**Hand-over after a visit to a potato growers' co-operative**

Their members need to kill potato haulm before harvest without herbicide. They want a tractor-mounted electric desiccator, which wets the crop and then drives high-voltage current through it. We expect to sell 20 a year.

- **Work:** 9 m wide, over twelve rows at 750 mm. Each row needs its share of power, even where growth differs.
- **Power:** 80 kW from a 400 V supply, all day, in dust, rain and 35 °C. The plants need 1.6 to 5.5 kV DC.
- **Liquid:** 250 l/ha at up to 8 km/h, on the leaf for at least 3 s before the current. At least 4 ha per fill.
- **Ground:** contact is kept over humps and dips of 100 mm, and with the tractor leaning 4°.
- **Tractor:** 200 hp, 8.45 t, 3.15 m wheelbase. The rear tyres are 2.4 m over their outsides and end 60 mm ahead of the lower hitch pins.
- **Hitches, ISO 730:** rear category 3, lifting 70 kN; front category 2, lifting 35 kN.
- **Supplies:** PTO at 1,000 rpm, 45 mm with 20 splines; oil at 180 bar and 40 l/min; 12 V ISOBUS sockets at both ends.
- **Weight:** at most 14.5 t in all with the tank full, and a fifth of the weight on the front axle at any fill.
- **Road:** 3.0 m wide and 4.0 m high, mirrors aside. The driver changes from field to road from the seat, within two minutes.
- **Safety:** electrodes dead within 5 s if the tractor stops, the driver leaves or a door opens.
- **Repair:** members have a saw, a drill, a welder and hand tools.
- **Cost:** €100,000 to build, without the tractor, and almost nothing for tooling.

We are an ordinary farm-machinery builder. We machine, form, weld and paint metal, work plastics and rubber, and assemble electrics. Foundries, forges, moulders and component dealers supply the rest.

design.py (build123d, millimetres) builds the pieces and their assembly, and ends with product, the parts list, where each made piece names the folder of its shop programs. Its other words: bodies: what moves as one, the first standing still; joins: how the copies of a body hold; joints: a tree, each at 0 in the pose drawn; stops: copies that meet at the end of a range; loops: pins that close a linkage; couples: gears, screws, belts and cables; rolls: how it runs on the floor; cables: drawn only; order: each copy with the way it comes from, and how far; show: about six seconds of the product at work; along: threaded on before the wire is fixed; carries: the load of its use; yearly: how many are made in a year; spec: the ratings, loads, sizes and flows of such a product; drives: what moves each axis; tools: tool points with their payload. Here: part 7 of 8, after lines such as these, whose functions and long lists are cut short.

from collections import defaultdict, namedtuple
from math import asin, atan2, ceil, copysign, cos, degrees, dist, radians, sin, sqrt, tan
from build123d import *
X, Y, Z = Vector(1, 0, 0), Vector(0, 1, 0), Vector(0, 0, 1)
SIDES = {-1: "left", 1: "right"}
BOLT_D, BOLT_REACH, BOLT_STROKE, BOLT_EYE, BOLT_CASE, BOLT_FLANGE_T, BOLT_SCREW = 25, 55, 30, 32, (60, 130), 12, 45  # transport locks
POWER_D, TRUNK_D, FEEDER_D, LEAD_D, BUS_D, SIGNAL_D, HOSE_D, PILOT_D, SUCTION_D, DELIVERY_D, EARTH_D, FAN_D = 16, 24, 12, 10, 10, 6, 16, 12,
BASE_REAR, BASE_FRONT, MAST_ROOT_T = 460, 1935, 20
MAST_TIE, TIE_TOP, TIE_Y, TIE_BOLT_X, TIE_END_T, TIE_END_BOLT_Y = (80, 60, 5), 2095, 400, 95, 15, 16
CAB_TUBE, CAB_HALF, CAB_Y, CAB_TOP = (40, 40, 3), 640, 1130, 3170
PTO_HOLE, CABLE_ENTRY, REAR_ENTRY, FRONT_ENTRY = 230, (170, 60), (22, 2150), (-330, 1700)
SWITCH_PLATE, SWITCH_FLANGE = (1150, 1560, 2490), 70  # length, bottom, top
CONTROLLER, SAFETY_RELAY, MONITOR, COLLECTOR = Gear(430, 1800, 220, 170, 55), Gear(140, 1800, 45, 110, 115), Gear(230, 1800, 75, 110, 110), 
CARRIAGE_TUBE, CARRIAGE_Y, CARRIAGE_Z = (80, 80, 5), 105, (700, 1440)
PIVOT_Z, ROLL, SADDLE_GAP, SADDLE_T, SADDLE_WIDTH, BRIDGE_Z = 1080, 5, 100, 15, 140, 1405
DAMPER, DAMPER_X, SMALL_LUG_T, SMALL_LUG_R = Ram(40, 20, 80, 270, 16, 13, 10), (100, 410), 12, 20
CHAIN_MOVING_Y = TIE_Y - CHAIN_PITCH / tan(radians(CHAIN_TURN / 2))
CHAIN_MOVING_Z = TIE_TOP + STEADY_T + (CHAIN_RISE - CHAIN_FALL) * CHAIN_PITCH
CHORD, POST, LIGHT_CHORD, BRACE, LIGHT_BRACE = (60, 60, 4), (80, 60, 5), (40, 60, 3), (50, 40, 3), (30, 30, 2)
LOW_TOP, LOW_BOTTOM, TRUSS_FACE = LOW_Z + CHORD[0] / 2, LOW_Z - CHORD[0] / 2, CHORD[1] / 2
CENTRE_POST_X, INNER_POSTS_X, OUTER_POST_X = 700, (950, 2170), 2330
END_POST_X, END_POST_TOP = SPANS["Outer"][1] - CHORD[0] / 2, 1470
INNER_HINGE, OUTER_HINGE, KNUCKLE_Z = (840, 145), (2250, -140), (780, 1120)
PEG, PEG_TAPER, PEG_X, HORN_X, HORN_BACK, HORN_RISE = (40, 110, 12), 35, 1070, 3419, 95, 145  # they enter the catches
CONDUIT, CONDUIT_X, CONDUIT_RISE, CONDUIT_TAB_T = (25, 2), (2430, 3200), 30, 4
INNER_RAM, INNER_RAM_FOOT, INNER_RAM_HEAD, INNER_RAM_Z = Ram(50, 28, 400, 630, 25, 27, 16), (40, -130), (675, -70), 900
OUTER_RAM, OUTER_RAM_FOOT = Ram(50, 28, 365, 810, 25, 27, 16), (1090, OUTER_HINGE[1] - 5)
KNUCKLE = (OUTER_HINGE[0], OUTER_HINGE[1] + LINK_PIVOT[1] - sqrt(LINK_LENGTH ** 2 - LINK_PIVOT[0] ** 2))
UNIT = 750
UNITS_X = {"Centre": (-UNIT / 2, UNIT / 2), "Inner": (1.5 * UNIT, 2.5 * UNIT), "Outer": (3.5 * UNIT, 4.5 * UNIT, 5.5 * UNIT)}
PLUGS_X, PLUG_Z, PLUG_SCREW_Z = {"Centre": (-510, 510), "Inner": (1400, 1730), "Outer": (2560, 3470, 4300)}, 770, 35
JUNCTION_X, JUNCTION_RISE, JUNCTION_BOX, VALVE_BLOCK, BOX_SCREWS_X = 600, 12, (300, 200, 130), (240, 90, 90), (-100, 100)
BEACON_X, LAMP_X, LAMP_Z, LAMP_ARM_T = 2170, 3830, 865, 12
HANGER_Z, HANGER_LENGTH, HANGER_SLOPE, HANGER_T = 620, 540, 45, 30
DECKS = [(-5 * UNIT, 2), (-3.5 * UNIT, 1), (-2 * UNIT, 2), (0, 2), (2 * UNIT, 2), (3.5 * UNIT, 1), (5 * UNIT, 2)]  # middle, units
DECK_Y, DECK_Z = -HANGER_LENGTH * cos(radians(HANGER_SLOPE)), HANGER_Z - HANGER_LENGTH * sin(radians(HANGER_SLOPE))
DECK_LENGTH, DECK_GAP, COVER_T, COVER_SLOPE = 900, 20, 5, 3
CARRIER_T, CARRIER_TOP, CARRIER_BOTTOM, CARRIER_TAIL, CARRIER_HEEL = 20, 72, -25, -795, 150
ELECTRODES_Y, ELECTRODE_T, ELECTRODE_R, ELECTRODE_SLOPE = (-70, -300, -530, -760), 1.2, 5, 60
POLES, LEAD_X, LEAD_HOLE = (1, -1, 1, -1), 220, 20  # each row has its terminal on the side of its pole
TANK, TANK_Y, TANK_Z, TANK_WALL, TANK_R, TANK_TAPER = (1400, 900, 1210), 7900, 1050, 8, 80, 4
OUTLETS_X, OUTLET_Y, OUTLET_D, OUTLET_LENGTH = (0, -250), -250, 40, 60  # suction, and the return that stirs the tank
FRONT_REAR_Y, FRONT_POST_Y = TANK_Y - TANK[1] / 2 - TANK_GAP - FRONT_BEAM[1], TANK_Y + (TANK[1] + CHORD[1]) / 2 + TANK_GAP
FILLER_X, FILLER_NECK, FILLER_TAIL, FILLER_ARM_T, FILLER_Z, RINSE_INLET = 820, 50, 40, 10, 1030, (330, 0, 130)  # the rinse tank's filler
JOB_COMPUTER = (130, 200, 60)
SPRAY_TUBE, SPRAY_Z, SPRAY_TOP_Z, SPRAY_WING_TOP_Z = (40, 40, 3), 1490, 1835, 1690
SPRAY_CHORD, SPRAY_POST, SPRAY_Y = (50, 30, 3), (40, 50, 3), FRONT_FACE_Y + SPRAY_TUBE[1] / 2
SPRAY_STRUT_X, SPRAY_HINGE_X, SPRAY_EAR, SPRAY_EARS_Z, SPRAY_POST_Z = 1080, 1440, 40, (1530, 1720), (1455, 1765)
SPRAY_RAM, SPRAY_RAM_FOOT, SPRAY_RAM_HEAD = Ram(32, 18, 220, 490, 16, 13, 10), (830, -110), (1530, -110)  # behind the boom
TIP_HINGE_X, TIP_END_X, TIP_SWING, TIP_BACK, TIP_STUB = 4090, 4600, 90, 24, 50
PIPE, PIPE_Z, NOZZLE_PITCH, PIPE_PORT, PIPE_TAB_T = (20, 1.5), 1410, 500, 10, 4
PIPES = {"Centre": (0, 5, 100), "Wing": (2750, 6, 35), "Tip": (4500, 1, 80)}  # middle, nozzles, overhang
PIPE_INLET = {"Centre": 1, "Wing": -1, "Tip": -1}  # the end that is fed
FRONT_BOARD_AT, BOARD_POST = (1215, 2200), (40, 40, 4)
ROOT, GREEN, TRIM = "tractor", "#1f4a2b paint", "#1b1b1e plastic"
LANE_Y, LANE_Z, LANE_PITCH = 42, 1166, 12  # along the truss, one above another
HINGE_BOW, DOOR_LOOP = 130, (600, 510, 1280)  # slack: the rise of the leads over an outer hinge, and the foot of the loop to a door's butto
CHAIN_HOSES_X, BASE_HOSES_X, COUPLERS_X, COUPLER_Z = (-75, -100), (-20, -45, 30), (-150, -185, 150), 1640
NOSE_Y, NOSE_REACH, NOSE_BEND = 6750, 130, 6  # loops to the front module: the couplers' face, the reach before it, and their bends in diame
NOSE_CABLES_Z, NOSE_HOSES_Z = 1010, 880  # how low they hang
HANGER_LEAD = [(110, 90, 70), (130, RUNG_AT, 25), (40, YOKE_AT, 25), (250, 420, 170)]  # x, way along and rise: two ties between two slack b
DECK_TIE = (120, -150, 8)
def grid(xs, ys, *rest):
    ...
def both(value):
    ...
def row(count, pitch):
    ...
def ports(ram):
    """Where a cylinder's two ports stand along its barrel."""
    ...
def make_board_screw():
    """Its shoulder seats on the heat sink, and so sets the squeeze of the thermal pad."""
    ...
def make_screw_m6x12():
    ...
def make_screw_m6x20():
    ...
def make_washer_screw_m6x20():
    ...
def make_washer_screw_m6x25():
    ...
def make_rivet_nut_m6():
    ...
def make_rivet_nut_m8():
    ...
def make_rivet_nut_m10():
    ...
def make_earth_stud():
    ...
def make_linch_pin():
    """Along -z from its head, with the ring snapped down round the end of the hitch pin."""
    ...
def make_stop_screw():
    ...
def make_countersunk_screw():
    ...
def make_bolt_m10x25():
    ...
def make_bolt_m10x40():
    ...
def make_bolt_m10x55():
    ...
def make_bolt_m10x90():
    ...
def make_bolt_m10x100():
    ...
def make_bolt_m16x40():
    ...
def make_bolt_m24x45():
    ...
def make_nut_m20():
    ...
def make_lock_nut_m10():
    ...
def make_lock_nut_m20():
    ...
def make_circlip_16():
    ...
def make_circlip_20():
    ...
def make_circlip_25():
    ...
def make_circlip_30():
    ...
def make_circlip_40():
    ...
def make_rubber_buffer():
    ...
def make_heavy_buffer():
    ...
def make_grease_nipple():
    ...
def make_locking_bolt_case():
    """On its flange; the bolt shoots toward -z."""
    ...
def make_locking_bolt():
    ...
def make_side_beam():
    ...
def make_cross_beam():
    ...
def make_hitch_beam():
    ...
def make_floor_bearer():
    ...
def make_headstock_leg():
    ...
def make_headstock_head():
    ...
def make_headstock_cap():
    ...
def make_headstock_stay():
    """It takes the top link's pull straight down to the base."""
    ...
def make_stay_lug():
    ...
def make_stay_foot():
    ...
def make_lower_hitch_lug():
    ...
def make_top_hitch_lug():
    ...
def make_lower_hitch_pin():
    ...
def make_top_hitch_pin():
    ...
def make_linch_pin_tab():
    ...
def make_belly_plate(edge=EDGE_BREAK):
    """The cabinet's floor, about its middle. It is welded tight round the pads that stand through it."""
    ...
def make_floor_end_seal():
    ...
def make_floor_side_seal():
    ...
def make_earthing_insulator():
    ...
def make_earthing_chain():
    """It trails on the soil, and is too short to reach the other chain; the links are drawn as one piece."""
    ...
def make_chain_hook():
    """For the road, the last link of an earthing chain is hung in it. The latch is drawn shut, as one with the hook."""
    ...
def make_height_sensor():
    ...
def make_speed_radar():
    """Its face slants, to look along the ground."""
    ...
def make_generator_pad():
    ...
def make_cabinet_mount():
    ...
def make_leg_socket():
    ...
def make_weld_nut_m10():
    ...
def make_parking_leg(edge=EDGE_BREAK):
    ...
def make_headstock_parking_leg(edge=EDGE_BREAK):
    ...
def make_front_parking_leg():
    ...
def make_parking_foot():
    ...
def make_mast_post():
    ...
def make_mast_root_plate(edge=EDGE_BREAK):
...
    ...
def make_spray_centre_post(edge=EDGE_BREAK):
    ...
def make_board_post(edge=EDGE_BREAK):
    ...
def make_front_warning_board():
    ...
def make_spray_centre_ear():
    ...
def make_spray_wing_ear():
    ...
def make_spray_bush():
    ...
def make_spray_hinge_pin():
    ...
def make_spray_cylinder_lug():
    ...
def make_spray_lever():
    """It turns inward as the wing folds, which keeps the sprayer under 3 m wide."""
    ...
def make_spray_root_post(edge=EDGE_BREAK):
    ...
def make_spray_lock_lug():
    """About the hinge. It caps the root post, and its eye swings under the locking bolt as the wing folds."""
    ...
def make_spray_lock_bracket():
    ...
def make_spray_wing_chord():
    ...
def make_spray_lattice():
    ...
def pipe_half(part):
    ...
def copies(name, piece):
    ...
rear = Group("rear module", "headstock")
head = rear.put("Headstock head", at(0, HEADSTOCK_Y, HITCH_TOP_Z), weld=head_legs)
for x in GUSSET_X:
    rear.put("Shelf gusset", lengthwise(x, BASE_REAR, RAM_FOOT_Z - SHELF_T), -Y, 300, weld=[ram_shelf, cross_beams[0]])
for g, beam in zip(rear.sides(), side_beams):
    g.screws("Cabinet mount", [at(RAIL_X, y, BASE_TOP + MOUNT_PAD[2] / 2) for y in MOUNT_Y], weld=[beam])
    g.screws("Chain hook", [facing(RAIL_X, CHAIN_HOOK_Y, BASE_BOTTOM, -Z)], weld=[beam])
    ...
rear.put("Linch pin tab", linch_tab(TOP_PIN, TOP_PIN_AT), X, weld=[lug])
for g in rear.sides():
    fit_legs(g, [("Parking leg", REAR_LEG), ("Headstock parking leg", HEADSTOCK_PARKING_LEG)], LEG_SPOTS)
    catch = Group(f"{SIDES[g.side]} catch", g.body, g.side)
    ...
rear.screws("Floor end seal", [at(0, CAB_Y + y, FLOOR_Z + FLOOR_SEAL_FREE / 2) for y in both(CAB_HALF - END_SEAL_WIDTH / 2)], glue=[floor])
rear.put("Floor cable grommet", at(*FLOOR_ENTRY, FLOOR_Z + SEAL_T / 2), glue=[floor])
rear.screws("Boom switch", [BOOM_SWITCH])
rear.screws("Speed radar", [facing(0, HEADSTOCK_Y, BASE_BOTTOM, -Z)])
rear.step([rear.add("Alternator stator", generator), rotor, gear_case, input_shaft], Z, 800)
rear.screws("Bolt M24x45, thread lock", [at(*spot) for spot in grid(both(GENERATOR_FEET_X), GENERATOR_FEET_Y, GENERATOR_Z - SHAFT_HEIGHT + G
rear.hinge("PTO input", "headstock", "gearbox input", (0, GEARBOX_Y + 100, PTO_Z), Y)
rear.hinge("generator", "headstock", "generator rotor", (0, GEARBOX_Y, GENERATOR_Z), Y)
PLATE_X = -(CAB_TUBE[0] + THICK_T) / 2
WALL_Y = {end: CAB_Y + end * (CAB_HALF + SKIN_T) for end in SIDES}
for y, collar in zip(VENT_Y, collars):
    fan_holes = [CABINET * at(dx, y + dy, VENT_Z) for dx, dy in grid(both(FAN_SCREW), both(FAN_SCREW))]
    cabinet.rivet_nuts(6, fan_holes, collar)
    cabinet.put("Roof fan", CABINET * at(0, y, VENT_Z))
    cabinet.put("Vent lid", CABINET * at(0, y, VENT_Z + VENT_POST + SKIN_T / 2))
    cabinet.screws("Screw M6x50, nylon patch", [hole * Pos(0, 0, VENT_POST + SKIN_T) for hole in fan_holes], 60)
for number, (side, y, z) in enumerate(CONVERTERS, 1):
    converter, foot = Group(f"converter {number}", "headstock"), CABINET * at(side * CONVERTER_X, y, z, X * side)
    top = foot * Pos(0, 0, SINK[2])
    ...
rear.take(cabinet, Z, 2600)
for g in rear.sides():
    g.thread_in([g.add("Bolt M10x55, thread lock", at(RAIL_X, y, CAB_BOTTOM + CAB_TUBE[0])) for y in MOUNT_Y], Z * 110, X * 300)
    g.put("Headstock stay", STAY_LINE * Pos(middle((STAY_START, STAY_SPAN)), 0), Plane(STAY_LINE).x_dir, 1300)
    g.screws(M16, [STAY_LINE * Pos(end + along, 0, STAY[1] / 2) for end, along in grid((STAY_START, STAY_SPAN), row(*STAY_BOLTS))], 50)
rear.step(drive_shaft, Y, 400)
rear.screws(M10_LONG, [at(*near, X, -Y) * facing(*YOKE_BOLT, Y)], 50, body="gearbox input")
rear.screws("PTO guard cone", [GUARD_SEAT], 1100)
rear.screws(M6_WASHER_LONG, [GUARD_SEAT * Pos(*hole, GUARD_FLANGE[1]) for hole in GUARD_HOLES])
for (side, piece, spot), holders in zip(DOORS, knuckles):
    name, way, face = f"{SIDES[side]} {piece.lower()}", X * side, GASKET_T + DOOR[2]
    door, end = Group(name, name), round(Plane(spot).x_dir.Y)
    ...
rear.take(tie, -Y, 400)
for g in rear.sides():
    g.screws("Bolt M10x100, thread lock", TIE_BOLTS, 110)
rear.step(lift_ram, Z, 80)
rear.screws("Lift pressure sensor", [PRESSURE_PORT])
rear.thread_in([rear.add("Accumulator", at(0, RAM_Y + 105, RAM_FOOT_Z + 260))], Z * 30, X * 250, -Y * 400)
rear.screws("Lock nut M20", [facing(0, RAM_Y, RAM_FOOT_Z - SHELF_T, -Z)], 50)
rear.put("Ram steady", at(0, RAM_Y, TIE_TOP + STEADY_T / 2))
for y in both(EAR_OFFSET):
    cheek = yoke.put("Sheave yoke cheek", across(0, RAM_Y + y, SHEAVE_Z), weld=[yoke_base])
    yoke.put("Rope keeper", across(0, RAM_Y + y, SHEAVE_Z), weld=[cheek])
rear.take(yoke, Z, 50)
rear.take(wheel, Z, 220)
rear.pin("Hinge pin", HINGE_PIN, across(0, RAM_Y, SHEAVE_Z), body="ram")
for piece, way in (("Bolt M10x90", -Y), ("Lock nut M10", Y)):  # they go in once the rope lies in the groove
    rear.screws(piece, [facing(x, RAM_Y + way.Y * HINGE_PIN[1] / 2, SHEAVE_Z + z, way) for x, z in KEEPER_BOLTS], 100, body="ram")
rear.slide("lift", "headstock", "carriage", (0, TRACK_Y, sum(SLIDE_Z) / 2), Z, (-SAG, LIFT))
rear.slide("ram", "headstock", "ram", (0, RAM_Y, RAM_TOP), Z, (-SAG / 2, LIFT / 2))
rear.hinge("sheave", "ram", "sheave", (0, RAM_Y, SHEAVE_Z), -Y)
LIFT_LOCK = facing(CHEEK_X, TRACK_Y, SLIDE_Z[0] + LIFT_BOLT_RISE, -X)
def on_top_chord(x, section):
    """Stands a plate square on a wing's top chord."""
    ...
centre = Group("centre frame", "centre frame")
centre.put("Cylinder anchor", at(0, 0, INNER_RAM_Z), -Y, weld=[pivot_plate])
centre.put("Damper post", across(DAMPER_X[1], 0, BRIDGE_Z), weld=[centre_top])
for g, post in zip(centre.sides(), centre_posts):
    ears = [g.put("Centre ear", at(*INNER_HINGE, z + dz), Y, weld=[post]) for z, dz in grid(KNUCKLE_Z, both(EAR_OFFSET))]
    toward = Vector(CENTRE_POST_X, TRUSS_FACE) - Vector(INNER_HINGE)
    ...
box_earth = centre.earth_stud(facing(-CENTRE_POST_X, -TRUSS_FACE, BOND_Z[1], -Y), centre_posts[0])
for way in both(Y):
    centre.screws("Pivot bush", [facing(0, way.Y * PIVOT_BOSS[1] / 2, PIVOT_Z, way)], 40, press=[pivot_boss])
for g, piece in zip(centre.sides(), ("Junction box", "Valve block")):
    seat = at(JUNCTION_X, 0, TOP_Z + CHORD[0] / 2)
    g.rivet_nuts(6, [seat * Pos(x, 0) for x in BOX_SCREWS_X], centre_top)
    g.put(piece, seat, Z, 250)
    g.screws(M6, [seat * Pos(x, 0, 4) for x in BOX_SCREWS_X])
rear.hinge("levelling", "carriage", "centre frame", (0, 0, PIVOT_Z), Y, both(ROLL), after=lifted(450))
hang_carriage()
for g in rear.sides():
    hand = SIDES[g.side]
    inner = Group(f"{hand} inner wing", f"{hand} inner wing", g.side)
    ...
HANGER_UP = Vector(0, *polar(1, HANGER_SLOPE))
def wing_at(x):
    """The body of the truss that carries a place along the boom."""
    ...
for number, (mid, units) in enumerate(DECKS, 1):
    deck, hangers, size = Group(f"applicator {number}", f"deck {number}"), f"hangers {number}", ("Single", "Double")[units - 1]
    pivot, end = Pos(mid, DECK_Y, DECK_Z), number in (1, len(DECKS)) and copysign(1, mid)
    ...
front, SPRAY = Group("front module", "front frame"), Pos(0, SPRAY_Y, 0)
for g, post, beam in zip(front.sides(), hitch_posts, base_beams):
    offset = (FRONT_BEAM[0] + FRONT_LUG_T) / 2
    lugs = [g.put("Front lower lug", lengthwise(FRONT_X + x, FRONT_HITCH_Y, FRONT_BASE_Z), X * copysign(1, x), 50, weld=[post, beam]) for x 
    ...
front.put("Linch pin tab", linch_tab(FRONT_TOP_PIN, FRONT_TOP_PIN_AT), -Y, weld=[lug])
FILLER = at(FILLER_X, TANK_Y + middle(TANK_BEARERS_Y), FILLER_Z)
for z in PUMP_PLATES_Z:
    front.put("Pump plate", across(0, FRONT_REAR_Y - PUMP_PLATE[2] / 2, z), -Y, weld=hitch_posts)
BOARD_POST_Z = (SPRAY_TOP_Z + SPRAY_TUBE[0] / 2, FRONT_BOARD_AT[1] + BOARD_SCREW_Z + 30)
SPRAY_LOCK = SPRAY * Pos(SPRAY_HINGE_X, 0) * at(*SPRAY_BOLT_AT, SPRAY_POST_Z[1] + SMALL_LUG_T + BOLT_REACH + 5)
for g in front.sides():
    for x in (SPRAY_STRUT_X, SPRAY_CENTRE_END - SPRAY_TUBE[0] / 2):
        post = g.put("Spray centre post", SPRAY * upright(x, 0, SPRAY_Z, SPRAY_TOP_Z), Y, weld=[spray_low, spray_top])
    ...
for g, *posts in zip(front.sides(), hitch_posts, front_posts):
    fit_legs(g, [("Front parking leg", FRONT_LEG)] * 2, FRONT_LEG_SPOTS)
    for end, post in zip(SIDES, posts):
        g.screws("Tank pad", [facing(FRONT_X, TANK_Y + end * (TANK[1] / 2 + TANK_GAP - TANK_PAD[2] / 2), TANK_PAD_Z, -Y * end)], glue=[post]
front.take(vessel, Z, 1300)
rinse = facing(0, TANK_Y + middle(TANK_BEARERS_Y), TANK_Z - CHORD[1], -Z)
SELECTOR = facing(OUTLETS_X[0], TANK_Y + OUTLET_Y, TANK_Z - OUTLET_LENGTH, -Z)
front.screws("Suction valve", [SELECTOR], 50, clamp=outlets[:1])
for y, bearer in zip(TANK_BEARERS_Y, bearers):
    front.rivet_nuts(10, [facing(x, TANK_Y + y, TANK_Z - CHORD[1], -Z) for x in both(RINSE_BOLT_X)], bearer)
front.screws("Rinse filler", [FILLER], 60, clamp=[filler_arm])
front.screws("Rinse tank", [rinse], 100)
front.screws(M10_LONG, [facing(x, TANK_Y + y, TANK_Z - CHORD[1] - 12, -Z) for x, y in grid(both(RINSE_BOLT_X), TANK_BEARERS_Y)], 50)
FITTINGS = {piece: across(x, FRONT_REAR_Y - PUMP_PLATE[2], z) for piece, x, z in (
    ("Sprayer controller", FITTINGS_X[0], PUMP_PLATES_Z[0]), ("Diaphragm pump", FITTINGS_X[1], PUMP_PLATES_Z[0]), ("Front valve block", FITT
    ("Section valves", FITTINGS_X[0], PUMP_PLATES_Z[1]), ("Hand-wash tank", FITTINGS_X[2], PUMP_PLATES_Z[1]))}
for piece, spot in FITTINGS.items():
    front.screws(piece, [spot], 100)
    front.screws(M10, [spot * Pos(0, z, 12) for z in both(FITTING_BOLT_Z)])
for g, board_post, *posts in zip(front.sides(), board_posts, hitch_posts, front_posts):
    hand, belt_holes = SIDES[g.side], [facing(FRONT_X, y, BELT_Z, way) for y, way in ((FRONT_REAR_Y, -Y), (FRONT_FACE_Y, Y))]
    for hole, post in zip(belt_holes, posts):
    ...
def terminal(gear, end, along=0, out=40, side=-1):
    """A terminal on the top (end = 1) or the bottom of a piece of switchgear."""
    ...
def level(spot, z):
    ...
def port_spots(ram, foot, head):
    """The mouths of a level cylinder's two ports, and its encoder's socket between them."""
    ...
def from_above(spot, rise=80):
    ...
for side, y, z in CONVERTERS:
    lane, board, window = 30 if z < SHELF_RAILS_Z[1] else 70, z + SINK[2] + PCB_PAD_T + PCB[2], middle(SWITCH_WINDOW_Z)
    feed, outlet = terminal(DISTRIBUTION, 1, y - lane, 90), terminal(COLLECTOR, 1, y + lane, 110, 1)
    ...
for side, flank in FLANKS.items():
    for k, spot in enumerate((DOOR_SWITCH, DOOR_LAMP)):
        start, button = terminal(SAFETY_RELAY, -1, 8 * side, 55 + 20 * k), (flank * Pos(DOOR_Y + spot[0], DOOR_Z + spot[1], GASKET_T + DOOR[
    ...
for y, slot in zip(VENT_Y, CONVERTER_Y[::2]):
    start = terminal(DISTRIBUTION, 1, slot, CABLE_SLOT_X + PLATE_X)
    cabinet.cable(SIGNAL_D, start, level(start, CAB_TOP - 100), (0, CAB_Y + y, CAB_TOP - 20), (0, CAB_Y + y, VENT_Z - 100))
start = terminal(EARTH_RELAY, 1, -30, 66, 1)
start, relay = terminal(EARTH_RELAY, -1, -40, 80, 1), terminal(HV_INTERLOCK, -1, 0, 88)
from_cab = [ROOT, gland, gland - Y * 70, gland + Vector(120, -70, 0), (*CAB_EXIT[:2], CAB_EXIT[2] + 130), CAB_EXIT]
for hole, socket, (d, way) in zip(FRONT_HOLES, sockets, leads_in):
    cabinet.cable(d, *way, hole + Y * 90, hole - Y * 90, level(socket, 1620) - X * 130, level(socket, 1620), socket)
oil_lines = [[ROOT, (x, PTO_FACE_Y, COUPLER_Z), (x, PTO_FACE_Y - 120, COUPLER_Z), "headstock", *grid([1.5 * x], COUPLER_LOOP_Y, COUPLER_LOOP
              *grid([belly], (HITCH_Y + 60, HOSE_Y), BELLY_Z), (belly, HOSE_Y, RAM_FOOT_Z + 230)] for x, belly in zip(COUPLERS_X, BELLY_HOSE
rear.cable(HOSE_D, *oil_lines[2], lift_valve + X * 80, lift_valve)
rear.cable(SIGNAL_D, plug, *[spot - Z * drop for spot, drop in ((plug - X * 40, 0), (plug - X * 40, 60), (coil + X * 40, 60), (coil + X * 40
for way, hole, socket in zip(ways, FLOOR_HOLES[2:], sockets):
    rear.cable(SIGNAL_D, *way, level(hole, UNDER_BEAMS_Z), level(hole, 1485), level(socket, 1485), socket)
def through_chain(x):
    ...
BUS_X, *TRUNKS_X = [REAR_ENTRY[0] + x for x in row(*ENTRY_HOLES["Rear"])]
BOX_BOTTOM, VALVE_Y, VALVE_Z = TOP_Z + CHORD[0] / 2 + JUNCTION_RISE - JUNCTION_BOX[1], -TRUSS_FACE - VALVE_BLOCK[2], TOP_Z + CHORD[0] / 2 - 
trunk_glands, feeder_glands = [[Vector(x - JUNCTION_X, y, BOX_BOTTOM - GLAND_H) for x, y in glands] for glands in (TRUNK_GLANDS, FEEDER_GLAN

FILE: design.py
for k, (x, gland) in enumerate(zip(TRUNKS_X, trunk_glands)):
    z = gland.Z - 86 - TRUNK_D * k
    rear.cable(TRUNK_D, (x, CAB_Y - COLLECTOR.width / 2, REAR_ENTRY[1]), (x, TIE_Y, REAR_ENTRY[1]), *through_chain(x), (0.66 * x, CHAIN_MOVING_Y, z), "centre frame", level(gland, z), gland, bend=3.2)
centre.earth(from_above(level(box_earth[0], BOX_BOTTOM), -30), centre.body, box_earth, centre.body)
start, corner = terminal(CONTROLLER, 1, -60, PLATE_X - BUS_X), Vector(PLATE_X - SWITCH_FLANGE - 2 * BUS_D, WALL_Y[-1] + 45, 2002)
to_valves = [(BUS_D, BUS_X, [start, level(start, corner.Z), corner, (BUS_X, corner.Y, REAR_ENTRY[1]), (BUS_X, TIE_Y, REAR_ENTRY[1])])]
to_valves += [(HOSE_D, x, [*line, *[(lane, BASE_REAR + 2, z) for z in (1320, TIE_TOP - 110)], (x, BASE_REAR + 2, TIE_TOP + 15), (x, TIE_Y, TIE_TOP + 105)]) for x, lane, line in zip(CHAIN_HOSES_X, BASE_HOSES_X, oil_lines)]
for k, (d, x, way) in enumerate(to_valves):
    inlet = Vector(JUNCTION_X - VALVE_BLOCK[0] / 2, VALVE_Y + 25, VALVE_Z + 25 - 25 * k)
    rear.cable(d, *way, *through_chain(x), (0.66 * x, CHAIN_MOVING_Y, CHAIN_MOVING_Z - 50), (0.66 * x, -175, 1080 - 20 * k), "centre frame", (250, -175, 1080 - 20 * k), inlet - X * 90, inlet)


# Along the truss
def along_truss(g, source, lane):
    """From a point before the centre frame, over the inner hinge's axis, and through the wing to its rear face."""
    z = LANE_Z + lane * LANE_PITCH
    return [(g.side * source, LANE_Y, z), (CENTRE_POST_X, LANE_Y, z), (INNER_HINGE[0] - 20, INNER_HINGE[1] + 10, z),
            wing_at(g.side * WING_ROOT), (980, LANE_Y, z), (1070, LANE_Y, z - 50), (1170, -LANE_Y, z - 50)]


def from_gland(g, gland, lane):
    """Out of the junction box in a drip loop, and along the truss."""
    x, low = g.side * gland.X, gland.Z - 75
    return ["centre frame", (x, gland.Y, gland.Z), (x, gland.Y, low), (x, LANE_Y, low), *along_truss(g, gland.X, lane)]


def from_valves(g, source, lane):
    """Out of the front of the valve block, under the top chord, and along the truss."""
    start = grid([g.side * source], (-TRUSS_FACE, LANE_Y), LANE_Z + (lane - 2) * LANE_PITCH)
    return ["centre frame", *start, *along_truss(g, source, lane)[1:]]


def along_wing(g, lane, x):
    """On along the rear of the top chord as far as x, with a bow over the outer hinge."""
    def tied(at_x, rise=0):
        return at_x, -LANE_Y - rise / 3 - LAMP_ARM_T * (at_x > LAMP_X), top_line(at_x)[1] + (lane - 5) * LANE_PITCH + rise
    bow = [tied(OUTER_HINGE[0] - 190), tied(OUTER_HINGE[0] - 70, HINGE_BOW), wing_at(g.side * x), tied(OUTER_HINGE[0] + 70, HINGE_BOW), tied(OUTER_HINGE[0] + 160)]
    return [tied(1290), *bow * (x > OUTER_HINGE[0]), *[tied(x)] * (x > 1400)]


PILOT_X = JUNCTION_X - VALVE_BLOCK[0] / 2 + 15
for g in centre.sides():
    hand, glands = SIDES[g.side], feeder_glands[::g.side]
    for lane, x in enumerate(PLUGS_X["Inner"] + PLUGS_X["Outer"]):
        g.cable(FEEDER_D, *from_gland(g, glands[lane], lane), *along_wing(g, lane, x - 70), *from_above(Vector(x, -40, PLUG_Z + 93), 120))
    spots = port_spots(INNER_RAM, (*INNER_RAM_FOOT, INNER_RAM_Z), (*INNER_RAM_HEAD, INNER_RAM_Z))
    for k, (d, spot) in enumerate(zip((PILOT_D, PILOT_D, SIGNAL_D), spots)):
        start = Vector(g.side * JUNCTION_X + 30 + 30 * k, VALVE_Y, VALVE_Z)
        g.cable(d, start, start - Y * 110, level(start - Y * (130 + 14 * k), 1060), f"{hand} inner cylinder barrel", *from_above(spot, 70))
    spots = port_spots(OUTER_RAM, (*OUTER_RAM_FOOT, KNUCKLE_Z[0]), (*KNUCKLE, KNUCKLE_Z[0]))
    for d, lane, spot in zip((PILOT_D, PILOT_D, SIGNAL_D), (5, 6, 6.75), spots):
        g.cable(d, *from_valves(g, PILOT_X, lane), (spot.X + 60, -120, 1080), f"{hand} outer cylinder barrel", *from_above(spot, 110))
    stem, lamp = Vector(BEACON_X, -16, top_line(BEACON_X)[1] + 60), Vector(LAMP_X, -TRUSS_FACE - 40, LAMP_Z + 58)
    g.cable(SIGNAL_D, *from_valves(g, PILOT_X, 7.25), *along_wing(g, 6, BEACON_X - 200), stem - Y * 50, stem)
    to_lamp = along_wing(g, 5, LAMP_X - 70)
    conduit = [(on_top_chord(x, LIGHT_CHORD) * Pos(0, CONDUIT_RISE)).position for x in (CONDUIT_X[0] - 40, CONDUIT_X[1] + 40)]
    conduit.append(conduit[-1] + Vector(50, -LANE_Y, -10))
    g.cable(SIGNAL_D, *from_valves(g, PILOT_X + 10, 7.25), *to_lamp[:-2], *conduit, (HORN_X - 50, -LANE_Y, top_line(HORN_X)[1]), to_lamp[-1], *from_above(lamp))
    gland, start = Vector(PLUGS_X["Centre"][1], -40, PLUG_Z + 93), Vector(g.point(glands[5]))
    g.cable(FEEDER_D, start, level(start, 1020 - 20 * g.side), *from_above(gland, 100 + 20 * g.side))
    start, bolt = Vector(g.side * PILOT_X, -45, VALVE_Z - VALVE_BLOCK[1] / 2), (LIFT_LOCK * Pos(0, 0, BOLT_CASE[1])).position
    gap, front_y = g.side * (PILOT_X - 130), CARRIAGE_Y + CARRIAGE_TUBE[0] / 2 + SIGNAL_D
    g.cable(SIGNAL_D, start, level(start, 1100), (gap, start.Y, 1100), "carriage", (gap, front_y, 1050), (bolt.X - 60, front_y, bolt.Z), bolt - X * 60, bolt)
socket = Vector(END_POST_X, -70, END_POST_TOP)
centre.cable(SIGNAL_D, *from_valves(centre, PILOT_X + 20, 7.25), *along_wing(centre, 5.5, END_POST_X - 90), *from_above(socket, -200))
lock = port_spots(DAMPER, *[(x, 0, BRIDGE_Z) for x in DAMPER_X])[2]
centre.cable(SIGNAL_D, (PILOT_X, VALVE_Y, VALVE_Z), (PILOT_X, VALVE_Y - 50, VALVE_Z), (380, VALVE_Y, BRIDGE_Z + 90), *from_above(lock, 70))
for k, x in enumerate(ports(DAMPER)):
    start, port = Vector(PILOT_X + 25 + 25 * k, VALVE_Y, VALVE_Z), Vector(DAMPER_X[0] + x, -DAMPER.bore / 2 - 18, BRIDGE_Z)
    centre.cable(PILOT_D, start, start - Y * 80, "damper barrel", port - Y * 130, port)

# Down the hangers to the electrodes
PLUG_OF = {side * unit: side * x for part in UNITS_X for unit, x in zip(UNITS_X[part], PLUGS_X[part]) for side in SIDES}
for number, (mid, units) in enumerate(DECKS, 1):
    for unit in [mid + x for x in row(units, UNIT)]:
        rows = [Vector(unit + pole * LEAD_X, DECK_Y + y, DECK_Z + CARRIER_BOTTOM + 3.3) for pole, y in zip(POLES, ELECTRODES_Y)]
        for pole, y, first, second in zip(POLES, ELECTRODES_Y[2:], rows, rows[2:]):
            plug, lid = Vector(PLUG_OF[unit] + 14 * pole, -LANE_Y, PLUG_Z - 48), Pos(unit, DECK_Y, DECK_Z) * Rot(COVER_SLOPE, 0, 0) * Pos(0, 0, CARRIER_TOP + COVER_T)
            on_hanger = [Vector(unit + pole * x, 0, HANGER_Z) - HANGER_UP * along + X.cross(HANGER_UP) * rise for x, along, rise in HANGER_LEAD]
            on_deck = [(lid * Pos(pole * x, along, rise)).position for x, along, rise in (DECK_TIE, (LEAD_X, y + 170, 8), (LEAD_X, y + 80, 36), (LEAD_X, y, 36))]
            rear.cable(LEAD_D, wing_at(unit), plug, plug - Z * 60, (unit + pole * 20, -LANE_Y, HANGER_Z), f"hangers {number}", *on_hanger, f"deck {number}", *on_deck, second, bend=3.5)
            rear.cable(LEAD_D, f"deck {number}", first, first + Vector(0, -50, 30), second + Vector(0, 50, 30), second)

# Front module
PUMP, VALVES, OIL_VALVES = FITTINGS["Diaphragm pump"], FITTINGS["Section valves"], FITTINGS["Front valve block"]
BYPASS_X, BYPASS_Y = TANK[0] / 2 + 25, FRONT_REAR_Y - 84
outlet, strainer, head = (SELECTOR * Pos(0, 0, 90)).position, (PUMP * Pos(-150, -170, 85)).position, PUMP * Rot(0, 0, 120) * Pos(110, 0, 85)
front.cable(SUCTION_D, outlet, outlet - Z * 140, level(strainer, outlet.Z - 140), strainer)
start, port = (rinse * Pos(-160, 230, 220)).position, (SELECTOR * Pos(-70, 0, 35)).position
front.cable(HOSE_D, start, (start.X, port.Y, start.Z), (start.X, port.Y, port.Z), port)
start, port = (FILLER * Pos(0, 0, -FILLER_TAIL)).position, (rinse * Pos(*RINSE_INLET)).position
front.cable(SUCTION_D, start, level(start, port.Z), port)
front.cable(DELIVERY_D, head.position, (head * Pos(110, 0, 0)).position, *from_above((VALVES * Pos(190, -180, 80)).position, -120))
regulator, inlet = (VALVES * Pos(-210, -30, 80)).position, Vector(OUTLETS_X[1], TANK_Y + OUTLET_Y, TANK_Z - OUTLET_LENGTH)
drop = regulator - Vector(140, 50, 0)
front.cable(SUCTION_D, regulator, drop, level(drop, 1180), *[(inlet.X, drop.Y, z) for z in (1180, inlet.Z - 160)], *from_above(inlet, -160))


def job_socket(column, tier, out=80):
    """The way out of a socket on the sprayer controller's face."""
    spot = (FITTINGS["Sprayer controller"] * Pos(40 * column, 25 * tier, JOB_COMPUTER[2])).position
    return spot, spot - Y * out


def from_nose(x, z, low, way):
    """From a coupler on the tractor to a way on the front module, through a hanging loop that is still slack with the front hitch at its lowest."""
    out = Vector(x, NOSE_Y + NOSE_REACH, z)
    return ROOT, (x, NOSE_Y, z), out, level(out, low), front.body, level(way[0], low), *way


for x in both(20):
    motor, feed, supply = (PUMP * Pos(x, 0, 260)).position, (OIL_VALVES * Pos(-x, -50, 90)).position, (OIL_VALVES * Pos(x, -85, 60)).position
    front.cable(HOSE_D, *from_nose(supply.X - 40, 1250, NOSE_HOSES_Z, [supply]), bend=NOSE_BEND)
    front.cable(HOSE_D, feed, (feed.X, motor.Y - 90 + x, feed.Z), motor - Y * (90 - x), motor)
socket = (OIL_VALVES * Pos(40, 50, 90)).position
supply_loop, stop_loop = [from_nose(x, z, NOSE_CABLES_Z, job_socket(column, -3, 150)[::-1]) for x, z, column in ((-320, 1500, -1), (-280, 1620, 0))]
front.cable(POWER_D, *supply_loop, bend=NOSE_BEND)
front.cable(BUS_D, *from_cab, (400, 4250, 1620), (400, NOSE_Y + 20, 1620), (-280, NOSE_Y + 20, 1620), *stop_loop[2:])
start, bend = job_socket(1, 0, 110)
front.cable(BUS_D, start, bend, level(bend, 1490), (socket.X, bend.Y, 1490), (socket.X, bend.Y, socket.Z), socket)


def round_tank(z):
    return (BYPASS_X, BYPASS_Y, z), (BYPASS_X, SPRAY_Y - 120, z)


def pipe_inlet(part):
    end = PIPE_INLET[part]
    spot = Vector(PIPES[part][0] + end * (pipe_half(part) + 18), SPRAY_Y, PIPE_Z)
    return spot + X * end * 80, spot


for g in front.sides():
    hand = SIDES[g.side]
    wing, tip = f"{hand} spray wing", f"{hand} spray tip"
    sections = {2: [(SPRAY_HINGE_X - 160, SPRAY_Y - 60, 1630), (SPRAY_HINGE_X - 20, SPRAY_Y - 110, 1630), wing, (SPRAY_HINGE_X + 260, SPRAY_Y - 35, SPRAY_Z), (TIP_HINGE_X - 200, SPRAY_Y - 35, SPRAY_Z),
                    (TIP_HINGE_X - 40, SPRAY_Y - 70, 1330), tip, (TIP_HINGE_X + 90, SPRAY_Y, 1300), *pipe_inlet("Tip")],
                1: [(BYPASS_X, SPRAY_Y - 120, 1350), (SPRAY_HINGE_X - 260, SPRAY_Y - 70, 1330), wing, *pipe_inlet("Wing")],
                0: [(BYPASS_X + 20, SPRAY_Y - 120, PIPE_Z), (1200, SPRAY_Y - 120, PIPE_Z), *pipe_inlet("Centre")]}
    for k in range(g.side > 0, 3):
        valve = Vector(g.point((VALVES * Pos(70 * g.side * k - 30, -110, 80)).position))
        z = 1730 - 20 * k * g.side
        g.cable(HOSE_D, valve, level(valve, z), *round_tank(z), *sections[k])
    spots = port_spots(SPRAY_RAM, *[(x, SPRAY_Y + y, SPRAY_Z) for x, y in (SPRAY_RAM_FOOT, SPRAY_RAM_HEAD)])
    lamp = Vector(FRONT_BOARD_AT[0] - 58, SPRAY_Y + 55, BOARD_POST_Z[0] + 75)
    bolt = (SPRAY_LOCK * Pos(-BOLT_CASE[0] / 2, 0, 60)).position
    runs = [[(BYPASS_X + 70, spot.Y, 1640), f"{hand} spray cylinder barrel", *from_above(spot, 110)] for spot in spots]
    for k, way in enumerate(runs[:2]):
        port, z = Vector(g.point((OIL_VALVES * Pos(g.side * (40 - 25 * k), 85, 70)).position)), 1515 + 15 * k
        g.cable(PILOT_D, port, level(port, z), *round_tank(z), *way)
    for k, way in enumerate([runs[2], *[[(BYPASS_X + 80, SPRAY_Y - 60, end.Z), end - X * 80, end] for end in (lamp, bolt)]]):
        (start, bend), z = [Vector(g.point(spot)) for spot in job_socket(g.side, 3 - k, 50 + LANE_PITCH * k)], 1480 + LANE_PITCH * k
        g.cable(SIGNAL_D, start, bend, level(bend, z), *round_tank(z), *way)
(start, bend), socket = job_socket(0, 0, 140), (VALVES * Pos(-30, 60, 125)).position
front.cable(BUS_D, start, bend, (socket.X, bend.Y, socket.Z), socket)
(start, bend), actuator = job_socket(1, -3, 130), (SELECTOR * Pos(100, 35, 35)).position
front.cable(SIGNAL_D, start, bend, (actuator.X, bend.Y, 1100), (actuator.X, bend.Y, actuator.Z), actuator)


if __name__ == "__main__":
    assembly = Compound(children=[
        *copies("Board screw, nylon patch", make_board_screw()),  # Board screw, nylon patch
        *copies("Screw M6x12, nylon patch", make_screw_m6x12()),  # Screw M6x12, nylon patch
        *copies("Screw M6x20, nylon patch", make_screw_m6x20()),  # Screw M6x20, nylon patch
        *copies("Washer screw M6x20, nylon patch", make_washer_screw_m6x20()),  # Washer screw M6x20, nylon patch
        *copies("Washer screw M6x25, nylon patch", make_washer_screw_m6x25()),  # Washer screw M6x25, nylon patch
        *copies("Rivet nut M6", make_rivet_nut_m6()),  # Rivet nut M6
        *copies("Rivet nut M8", make_rivet_nut_m8()),  # Rivet nut M8
        *copies("Rivet nut M10", make_rivet_nut_m10()),  # Rivet nut M10
        *copies("Earth stud", make_earth_stud()),  # Earth stud
        *copies("Linch pin", make_linch_pin()),  # Linch pin
        *copies("Stop screw, nylon patch", make_stop_screw()),  # Stop screw, nylon patch
        *copies("Countersunk screw M8x40, nylon patch", make_countersunk_screw()),  # Countersunk screw M8x40, nylon patch
        *copies("Bolt M10x25, thread lock", make_bolt_m10x25()),  # Bolt M10x25, thread lock
        *copies("Bolt M10x40, nylon patch", make_bolt_m10x40()),  # Bolt M10x40, nylon patch
        *copies("Bolt M10x55, thread lock", make_bolt_m10x55()),  # Bolt M10x55, thread lock
        *copies("Bolt M10x90", make_bolt_m10x90()),  # Bolt M10x90
        *copies("Bolt M10x100, thread lock", make_bolt_m10x100()),  # Bolt M10x100, thread lock
        *copies("Bolt M16x40, thread lock", make_bolt_m16x40()),  # Bolt M16x40, thread lock
        *copies("Bolt M24x45, thread lock", make_bolt_m24x45()),  # Bolt M24x45, thread lock
        *copies("Nut M20", make_nut_m20()),  # Nut M20
        *copies("Lock nut M10", make_lock_nut_m10()),  # Lock nut M10
        *copies("Lock nut M20", make_lock_nut_m20()),  # Lock nut M20
        *copies("Circlip 16", make_circlip_16()),  # Circlip 16
        *copies("Circlip 20", make_circlip_20()),  # Circlip 20
        *copies("Circlip 25", make_circlip_25()),  # Circlip 25
        *copies("Circlip 30", make_circlip_30()),  # Circlip 30
        *copies("Circlip 40", make_circlip_40()),  # Circlip 40
        *copies("Rubber buffer", make_rubber_buffer()),  # Rubber buffer
        *copies("Heavy buffer", make_heavy_buffer()),  # Heavy buffer
        *copies("Grease nipple", make_grease_nipple()),  # Grease nipple
        *copies("Locking bolt case", make_locking_bolt_case()),  # Locking bolt case
        *copies("Locking bolt", make_locking_bolt()),  # Locking bolt
        *copies("Side beam", make_side_beam()),  # Side beam
        *copies("Cross beam", make_cross_beam()),  # Cross beam
        *copies("Hitch beam", make_hitch_beam()),  # Hitch beam
        *copies("Floor bearer", make_floor_bearer()),  # Floor bearer
        *copies("Headstock leg", make_headstock_leg()),  # Headstock leg
        *copies("Headstock head", make_headstock_head()),  # Headstock head
        *copies("Headstock cap", make_headstock_cap()),  # Headstock cap
        *copies("Headstock stay", make_headstock_stay()),  # Headstock stay
        *copies("Stay lug", make_stay_lug()),  # Stay lug
        *copies("Stay foot", make_stay_foot()),  # Stay foot
        *copies("Lower hitch lug", make_lower_hitch_lug()),  # Lower hitch lug
        *copies("Top hitch lug", make_top_hitch_lug()),  # Top hitch lug
        *copies("Lower hitch pin", make_lower_hitch_pin()),  # Lower hitch pin
        *copies("Top hitch pin", make_top_hitch_pin()),  # Top hitch pin
        *copies("Linch pin tab", make_linch_pin_tab()),  # Linch pin tab
        *copies("Belly plate", make_belly_plate()),  # Belly plate
        *copies("Floor end seal", make_floor_end_seal()),  # Floor end seal
        *copies("Floor side seal", make_floor_side_seal()),  # Floor side seal
        *copies("Earthing insulator", make_earthing_insulator()),  # Earthing insulator
        *copies("Earthing chain", make_earthing_chain()),  # Earthing chain
        *copies("Chain hook", make_chain_hook()),  # Chain hook
        *copies("Height sensor", make_height_sensor()),  # Height sensor
        *copies("Speed radar", make_speed_radar()),  # Speed radar
        *copies("Generator pad", make_generator_pad()),  # Generator pad
        *copies("Cabinet mount", make_cabinet_mount()),  # Cabinet mount
        *copies("Leg socket", make_leg_socket()),  # Leg socket
        *copies("Weld nut M10", make_weld_nut_m10()),  # Weld nut M10
        *copies("Parking leg", make_parking_leg()),  # Parking leg
        *copies("Headstock parking leg", make_headstock_parking_leg()),  # Headstock parking leg
        *copies("Front parking leg", make_front_parking_leg()),  # Front parking leg
        *copies("Parking foot", make_parking_foot()),  # Parking foot
        *copies("Mast post", make_mast_post()),  # Mast post
        *copies("Mast root plate", make_mast_root_plate()),  # Mast root plate
        *copies("Mast root cheek", make_mast_root_cheek()),  # Mast root cheek
        *copies("Boom switch", make_boom_switch()),  # Boom switch
        *copies("Mast sleeve", make_mast_sleeve()),  # Mast sleeve

        *copies("Mast web", make_mast_web()),  # Mast web
        *copies("Mast flange", make_mast_flange()),  # Mast flange
        *copies("Mast rib", make_mast_rib()),  # Mast rib
        *copies("Mast stiffener", make_mast_stiffener()),  # Mast stiffener
        *copies("Mast foot", make_mast_foot()),  # Mast foot
        *copies("Mast cap", make_mast_cap()),  # Mast cap
        *copies("Mast tie", make_mast_tie()),  # Mast tie
        *copies("Mast tie end", make_mast_tie_end()),  # Mast tie end
        *copies("Ram shelf", make_ram_shelf()),  # Ram shelf
        *copies("Shelf gusset", make_shelf_gusset()),  # Shelf gusset
        *copies("Catch foot", make_catch_foot()),  # Catch foot
        *copies("Catch arm", make_catch_arm()),  # Catch arm
        *copies("Catch cap", make_catch_cap()),  # Catch cap
        *copies("Catch shoe", make_catch_shoe()),  # Catch shoe
        *copies("Alternator stator", make_alternator_stator()),  # Alternator stator
        *copies("Alternator rotor", make_alternator_rotor()),  # Alternator rotor
        *copies("Gearbox case", make_gearbox_case()),  # Gearbox case
        *copies("Gearbox input shaft", make_gearbox_input_shaft()),  # Gearbox input shaft
        *copies("Cabinet post", make_cabinet_post()),  # Cabinet post
        *copies("Cabinet rail", make_cabinet_rail()),  # Cabinet rail
        *copies("Door mullion", make_door_mullion()),  # Door mullion
        *copies("Cabinet lower brace", make_cabinet_lower_brace()),  # Cabinet lower brace
        *copies("Cabinet upper brace", make_cabinet_upper_brace()),  # Cabinet upper brace
        *copies("Cabinet sill", make_cabinet_sill()),  # Cabinet sill
        *copies("Sill sleeve", make_sill_sleeve()),  # Sill sleeve
        *copies("Front wall", make_front_wall()),  # Front wall
        *copies("PTO guard cone", make_pto_guard_cone()),  # PTO guard cone
        *copies("Rear wall", make_rear_wall()),  # Rear wall
        *copies("Side wall", make_side_wall()),  # Side wall
        *copies("Rear cable grommet", make_rear_cable_grommet()),  # Rear cable grommet
        *copies("Front cable grommet", make_front_cable_grommet()),  # Front cable grommet
        *copies("Floor cable grommet", make_floor_cable_grommet()),  # Floor cable grommet
        *copies("Stay grommet", make_stay_grommet()),  # Stay grommet
        *copies("Roof", make_roof()),  # Roof
        *copies("Lifting eye", make_lifting_eye()),  # Lifting eye
        *copies("Vent collar", make_vent_collar()),  # Vent collar
        *copies("Vent lid", make_vent_lid()),  # Vent lid
        *copies("Roof fan", make_roof_fan()),  # Roof fan
        *copies("Screw M6x50, nylon patch", make_screw_m6x50()),  # Screw M6x50, nylon patch
        *copies("Sheet screw", make_sheet_screw()),  # Sheet screw
        *copies("Long sheet screw", make_long_sheet_screw()),  # Long sheet screw
        *copies("Intake housing", make_intake_housing()),  # Intake housing
        *copies("Intake cover", make_intake_cover()),  # Intake cover
        *copies("Intake gasket", make_intake_gasket()),  # Intake gasket
        *copies("Filter fan", make_filter_fan()),  # Filter fan
        *copies("Door filter", make_door_filter()),  # Door filter
        *copies("Air duct", make_air_duct()),  # Air duct
        *copies("Duct cover", make_duct_cover()),  # Duct cover
        *copies("Duct gasket", make_duct_gasket()),  # Duct gasket
        *copies("Control door", make_control_door()),  # Control door
        *copies("Plain door", make_plain_door()),  # Plain door
        *copies("Door gasket", make_door_gasket()),  # Door gasket
        *copies("Hinge knuckle, wall", make_wall_knuckle()),  # Hinge knuckle, wall
        *copies("Hinge knuckle, door", make_door_knuckle()),  # Hinge knuckle, door
        *copies("Door hinge pin", make_door_hinge_pin()),  # Door hinge pin
        *copies("Back nut", make_back_nut()),  # Back nut
        *copies("Lock cam", make_lock_cam()),  # Lock cam
        *copies("Door handle", make_door_handle()),  # Door handle
        *copies("Door lock", make_door_lock()),  # Door lock
        *copies("Main switch", make_main_switch()),  # Main switch
        *copies("Emergency stop button", make_emergency_stop_button()),  # Emergency stop button
        *copies("Cab stop box", make_cab_stop_box()),  # Cab stop box
        *copies("Seat switch", make_seat_switch()),  # Seat switch
        *copies("Reset button", make_reset_button()),  # Reset button
        *copies("Service panel", make_service_panel()),  # Service panel
        *copies("Panel gasket", make_panel_gasket()),  # Panel gasket
        *copies("Louvre plate", make_louvre_plate()),  # Louvre plate
        *copies("Filter mat", make_filter_mat()),  # Filter mat
        *copies("Panel handle", make_panel_handle()),  # Panel handle
        *copies("Panel screw", make_panel_screw()),  # Panel screw
        *copies("Aerial arm", make_aerial_arm()),  # Aerial arm
        *copies("Aerial", make_aerial()),  # Aerial
        *copies("Panel switch", make_panel_switch()),  # Panel switch
        *copies("Door switch", make_door_switch()),  # Door switch
        *copies("Converter shelf", make_converter_shelf()),  # Converter shelf
        *copies("Switch plate", make_switch_plate()),  # Switch plate
        *copies("Main breaker", make_main_breaker()),  # Main breaker
        *copies("Contactor", make_contactor()),  # Contactor
        *copies("Distribution unit", make_distribution_unit()),  # Distribution unit
        *copies("Controller", make_controller()),  # Controller
        *copies("Safety relay", make_safety_relay()),  # Safety relay
        *copies("High-voltage interlock", make_high_voltage_interlock()),  # High-voltage interlock
        *copies("Insulation monitor", make_insulation_monitor()),  # Insulation monitor
        *copies("Earth-fault relay", make_earth_fault_relay()),  # Earth-fault relay
        *copies("High-voltage terminal box", make_high_voltage_terminal_box()),  # High-voltage terminal box
        *copies("Converter heat sink", make_converter_heat_sink()),  # Converter heat sink
        *copies("Converter board", make_converter_board()),  # Converter board
        *copies("Thermal pad", make_thermal_pad()),  # Thermal pad
        *copies("Heat sink fan", make_heat_sink_fan()),  # Heat sink fan
        *copies("High-voltage transformer", make_high_voltage_transformer()),  # High-voltage transformer
        *copies("Lift cylinder barrel", make_lift_cylinder_barrel()),  # Lift cylinder barrel
        *copies("Lift cylinder rod", make_lift_cylinder_rod()),  # Lift cylinder rod
        *copies("Accumulator", make_accumulator()),  # Accumulator
        *copies("Lift pressure sensor", make_lift_pressure_sensor()),  # Lift pressure sensor
        *copies("Ram steady", make_ram_steady()),  # Ram steady
        *copies("Sheave yoke base", make_sheave_yoke_base()),  # Sheave yoke base
        *copies("Sheave yoke cheek", make_sheave_yoke_cheek()),  # Sheave yoke cheek
        *copies("Rope keeper", make_rope_keeper()),  # Rope keeper
        *copies("Sheave", make_sheave()),  # Sheave
        *copies("Rope terminal", make_rope_terminal()),  # Rope terminal
        *copies("Hinge bush", make_hinge_bush()),  # Hinge bush
        *copies("Hinge pin", make_hinge_pin()),  # Hinge pin
        *copies("Carriage lower tube", make_carriage_lower_tube()),  # Carriage lower tube
        *copies("Carriage upper tube", make_carriage_upper_tube()),  # Carriage upper tube
        *copies("Carriage cheek", make_carriage_cheek()),  # Carriage cheek
        *copies("Slide block", make_slide_block()),  # Slide block
        *copies("Slide shim", make_slide_shim()),  # Slide shim
        *copies("Rope lug", make_rope_lug()),  # Rope lug
        *copies("Saddle front plate", make_saddle_front_plate()),  # Saddle front plate
        *copies("Saddle rear plate", make_saddle_rear_plate()),  # Saddle rear plate
        *copies("Saddle rib", make_saddle_rib()),  # Saddle rib
        *copies("Saddle bridge", make_saddle_bridge()),  # Saddle bridge
        *copies("Chain shelf", make_chain_shelf()),  # Chain shelf
        *copies("Roll stop arm", make_roll_stop_arm()),  # Roll stop arm
        *copies("Yaw pad", make_yaw_pad()),  # Yaw pad
        *copies("Damper lug", make_damper_lug()),  # Damper lug
        *copies("Small pin", make_small_pin()),  # Small pin
        *copies("Roll damper barrel", make_roll_damper_barrel()),  # Roll damper barrel
        *copies("Roll damper rod", make_roll_damper_rod()),  # Roll damper rod
        *copies("Cable chain link", make_cable_chain_link()),  # Cable chain link
        *copies("Cable chain fixed end", make_cable_chain_fixed_end()),  # Cable chain fixed end
        *copies("Cable chain moving end", make_cable_chain_moving_end()),  # Cable chain moving end
        *copies("Centre lower chord", make_centre_lower_chord()),  # Centre lower chord
        *copies("Chord cap", make_chord_cap()),  # Chord cap
        *copies("Wear plate", make_wear_plate()),  # Wear plate
        *copies("Centre top chord", make_centre_top_chord()),  # Centre top chord
        *copies("Centre post", make_centre_post()),  # Centre post
        *copies("Centre brace", make_centre_brace()),  # Centre brace
        *copies("Pivot plate", make_pivot_plate()),  # Pivot plate
        *copies("Pivot boss", make_pivot_boss()),  # Pivot boss
        *copies("Pivot bush", make_pivot_bush()),  # Pivot bush
        *copies("Pivot pin", make_pivot_pin()),  # Pivot pin
        *copies("Damper post", make_damper_post()),  # Damper post
        *copies("Cylinder anchor", make_cylinder_anchor()),  # Cylinder anchor
        *copies("Centre fork plate", make_centre_fork_plate()),  # Centre fork plate
        *copies("Keeper tongue", make_keeper_tongue()),  # Keeper tongue
        *copies("Keeper lug", make_keeper_lug()),  # Keeper lug
        *copies("Centre ear", make_centre_ear()),  # Centre ear
        *copies("Ear web", make_ear_web()),  # Ear web
        *copies("Inner root ear", make_inner_root_ear()),  # Inner root ear
        *copies("Inner tip ear", make_inner_tip_ear()),  # Inner tip ear
        *copies("Outer root ear", make_outer_root_ear()),  # Outer root ear
        *copies("Fold lever", make_fold_lever()),  # Fold lever
        *copies("Cylinder lug", make_cylinder_lug()),  # Cylinder lug
        *copies("Rocker link", make_rocker_link()),  # Rocker link
        *copies("Rocker tie", make_rocker_tie()),  # Rocker tie
        *copies("Coupler link", make_coupler_link()),  # Coupler link
        *copies("Clevis pin", make_clevis_pin()),  # Clevis pin
        *copies("Rocker pin", make_rocker_pin()),  # Rocker pin
        *copies("Knuckle pin", make_knuckle_pin()),  # Knuckle pin
        *copies("Inner lower chord", make_inner_lower_chord()),  # Inner lower chord
        *copies("Inner root post", make_inner_root_post()),  # Inner root post
        *copies("Inner tip post", make_inner_tip_post()),  # Inner tip post
        *copies("Inner top chord", make_inner_top_chord()),  # Inner top chord
        *copies("Inner wing peg", make_inner_wing_peg()),  # Inner wing peg
        *copies("Outer wing peg", make_outer_wing_peg()),  # Outer wing peg
        *copies("Fold stop post", make_fold_stop_post()),  # Fold stop post
        *copies("Fold stop cap", make_fold_stop_cap()),  # Fold stop cap
        *copies("Inner brace", make_inner_brace()),  # Inner brace
        *copies("Outer lower chord", make_outer_lower_chord()),  # Outer lower chord
        *copies("Outer root post", make_outer_root_post()),  # Outer root post
        *copies("Outer top chord", make_outer_top_chord()),  # Outer top chord
        *copies("Wing conduit", make_wing_conduit()),  # Wing conduit
        *copies("Conduit tab", make_conduit_tab()),  # Conduit tab
        *copies("Outer brace A", make_outer_brace_a()),  # Outer brace A
        *copies("Outer brace B", make_outer_brace_b()),  # Outer brace B
        *copies("Outer brace C", make_outer_brace_c()),  # Outer brace C
        *copies("Outer brace D", make_outer_brace_d()),  # Outer brace D
        *copies("End post", make_end_post()),  # End post
        *copies("End hoop", make_end_hoop()),  # End hoop
        *copies("Lamp arm", make_lamp_arm()),  # Lamp arm
        *copies("Hanger lug", make_hanger_lug()),  # Hanger lug
        *copies("Centre hanger lug", make_centre_hanger_lug()),  # Centre hanger lug
        *copies("Centre curtain", make_centre_curtain()),  # Centre curtain
        *copies("Inner curtain", make_inner_curtain()),  # Inner curtain
        *copies("Outer curtain", make_outer_curtain()),  # Outer curtain
        *copies("Centre guard", make_centre_guard()),  # Centre guard
        *copies("Inner guard", make_inner_guard()),  # Inner guard
        *copies("Outer guard", make_outer_guard()),  # Outer guard
        *copies("Side marker", make_side_marker()),  # Side marker
        *copies("Warning board", make_warning_board()),  # Warning board
        *copies("Beacon", make_beacon()),  # Beacon
        *copies("Position receiver", make_position_receiver()),  # Position receiver
        *copies("Work lamp", make_work_lamp()),  # Work lamp
        *copies("High-voltage plug", make_high_voltage_plug()),  # High-voltage plug
        *copies("Junction box", make_junction_box()),  # Junction box
        *copies("Valve block", make_valve_block()),  # Valve block
        *copies("Inner fold cylinder barrel", make_inner_fold_cylinder_barrel()),  # Inner fold cylinder barrel
        *copies("Inner fold cylinder rod", make_inner_fold_cylinder_rod()),  # Inner fold cylinder rod
        *copies("Outer fold cylinder barrel", make_outer_fold_cylinder_barrel()),  # Outer fold cylinder barrel
        *copies("Outer fold cylinder rod", make_outer_fold_cylinder_rod()),  # Outer fold cylinder rod
        *copies("Hanger frame", make_hanger_frame()),  # Hanger frame
        *copies("Hanger pivot screw, thread lock", make_hanger_pivot_screw()),  # Hanger pivot screw, thread lock
        *copies("Deck pivot pin", make_deck_pivot_pin()),  # Deck pivot pin
        *copies("Insulating screw M6x20", make_insulating_screw_m6x20()),  # Insulating screw M6x20
        *copies("Insulating screw M6x25", make_insulating_screw_m6x25()),  # Insulating screw M6x25
        *copies("Electrode carrier", make_electrode_carrier()),  # Electrode carrier
        *copies("Electrode comb", make_electrode_comb()),  # Electrode comb
        *copies("Electrode bar", make_electrode_bar()),  # Electrode bar
        *copies("Lead grommet", make_lead_grommet()),  # Lead grommet
        *copies("Deck bumper", make_deck_bumper()),  # Deck bumper
        *copies("Double deck cover", make_double_deck_cover()),  # Double deck cover
        *copies("Single deck cover", make_single_deck_cover()),  # Single deck cover
        *copies("Double skirt", make_double_skirt()),  # Double skirt
        *copies("Single skirt", make_single_skirt()),  # Single skirt
        *copies("Side skirt", make_side_skirt()),  # Side skirt
        *copies("Double clamp strip", make_double_clamp_strip()),  # Double clamp strip
        *copies("Single clamp strip", make_single_clamp_strip()),  # Single clamp strip
        *copies("Side clamp strip", make_side_clamp_strip()),  # Side clamp strip
        *copies("Side guard", make_side_guard()),  # Side guard
        *copies("Front tank", make_front_tank()),  # Front tank
        *copies("Tank lid", make_tank_lid()),  # Tank lid
        *copies("Tank outlet", make_tank_outlet()),  # Tank outlet
        *copies("Suction valve", make_suction_valve()),  # Suction valve
        *copies("Tank belt", make_tank_belt()),  # Tank belt
        *copies("Belt liner", make_belt_liner()),  # Belt liner
        *copies("Tank pad", make_tank_pad()),  # Tank pad
        *copies("Front hitch post", make_front_hitch_post()),  # Front hitch post
        *copies("Front base beam", make_front_base_beam()),  # Front base beam
        *copies("Front post", make_front_post()),  # Front post
        *copies("Tank bearer", make_tank_bearer()),  # Tank bearer
        *copies("Front cross beam", make_front_cross_beam()),  # Front cross beam
        *copies("Front lower lug", make_front_lower_lug()),  # Front lower lug
        *copies("Front top lug", make_front_top_lug()),  # Front top lug
        *copies("Front lower pin", make_front_lower_pin()),  # Front lower pin
        *copies("Front top pin", make_front_top_pin()),  # Front top pin
        *copies("Pump plate", make_pump_plate()),  # Pump plate
        *copies("Diaphragm pump", make_diaphragm_pump()),  # Diaphragm pump
        *copies("Section valves", make_section_valves()),  # Section valves
        *copies("Front valve block", make_front_valve_block()),  # Front valve block
        *copies("Hand-wash tank", make_hand_wash_tank()),  # Hand-wash tank
        *copies("Rinse tank", make_rinse_tank()),  # Rinse tank
        *copies("Filler arm", make_filler_arm()),  # Filler arm
        *copies("Rinse filler", make_rinse_filler()),  # Rinse filler
        *copies("Sprayer controller", make_sprayer_controller()),  # Sprayer controller
        *copies("Spray centre chord", make_spray_centre_chord()),  # Spray centre chord
        *copies("Spray centre post", make_spray_centre_post()),  # Spray centre post
        *copies("Board post", make_board_post()),  # Board post
        *copies("Front warning board", make_front_warning_board()),  # Front warning board
        *copies("Spray centre ear", make_spray_centre_ear()),  # Spray centre ear
        *copies("Spray wing ear", make_spray_wing_ear()),  # Spray wing ear
        *copies("Spray bush", make_spray_bush()),  # Spray bush
        *copies("Spray hinge pin", make_spray_hinge_pin()),  # Spray hinge pin
        *copies("Spray cylinder lug", make_spray_cylinder_lug()),  # Spray cylinder lug
        *copies("Spray lever", make_spray_lever()),  # Spray lever
        *copies("Spray root post", make_spray_root_post()),  # Spray root post
        *copies("Spray lock lug", make_spray_lock_lug()),  # Spray lock lug
        *copies("Spray lock bracket", make_spray_lock_bracket()),  # Spray lock bracket
        *copies("Spray wing chord", make_spray_wing_chord()),  # Spray wing chord
        *copies("Spray lattice", make_spray_lattice()),  # Spray lattice
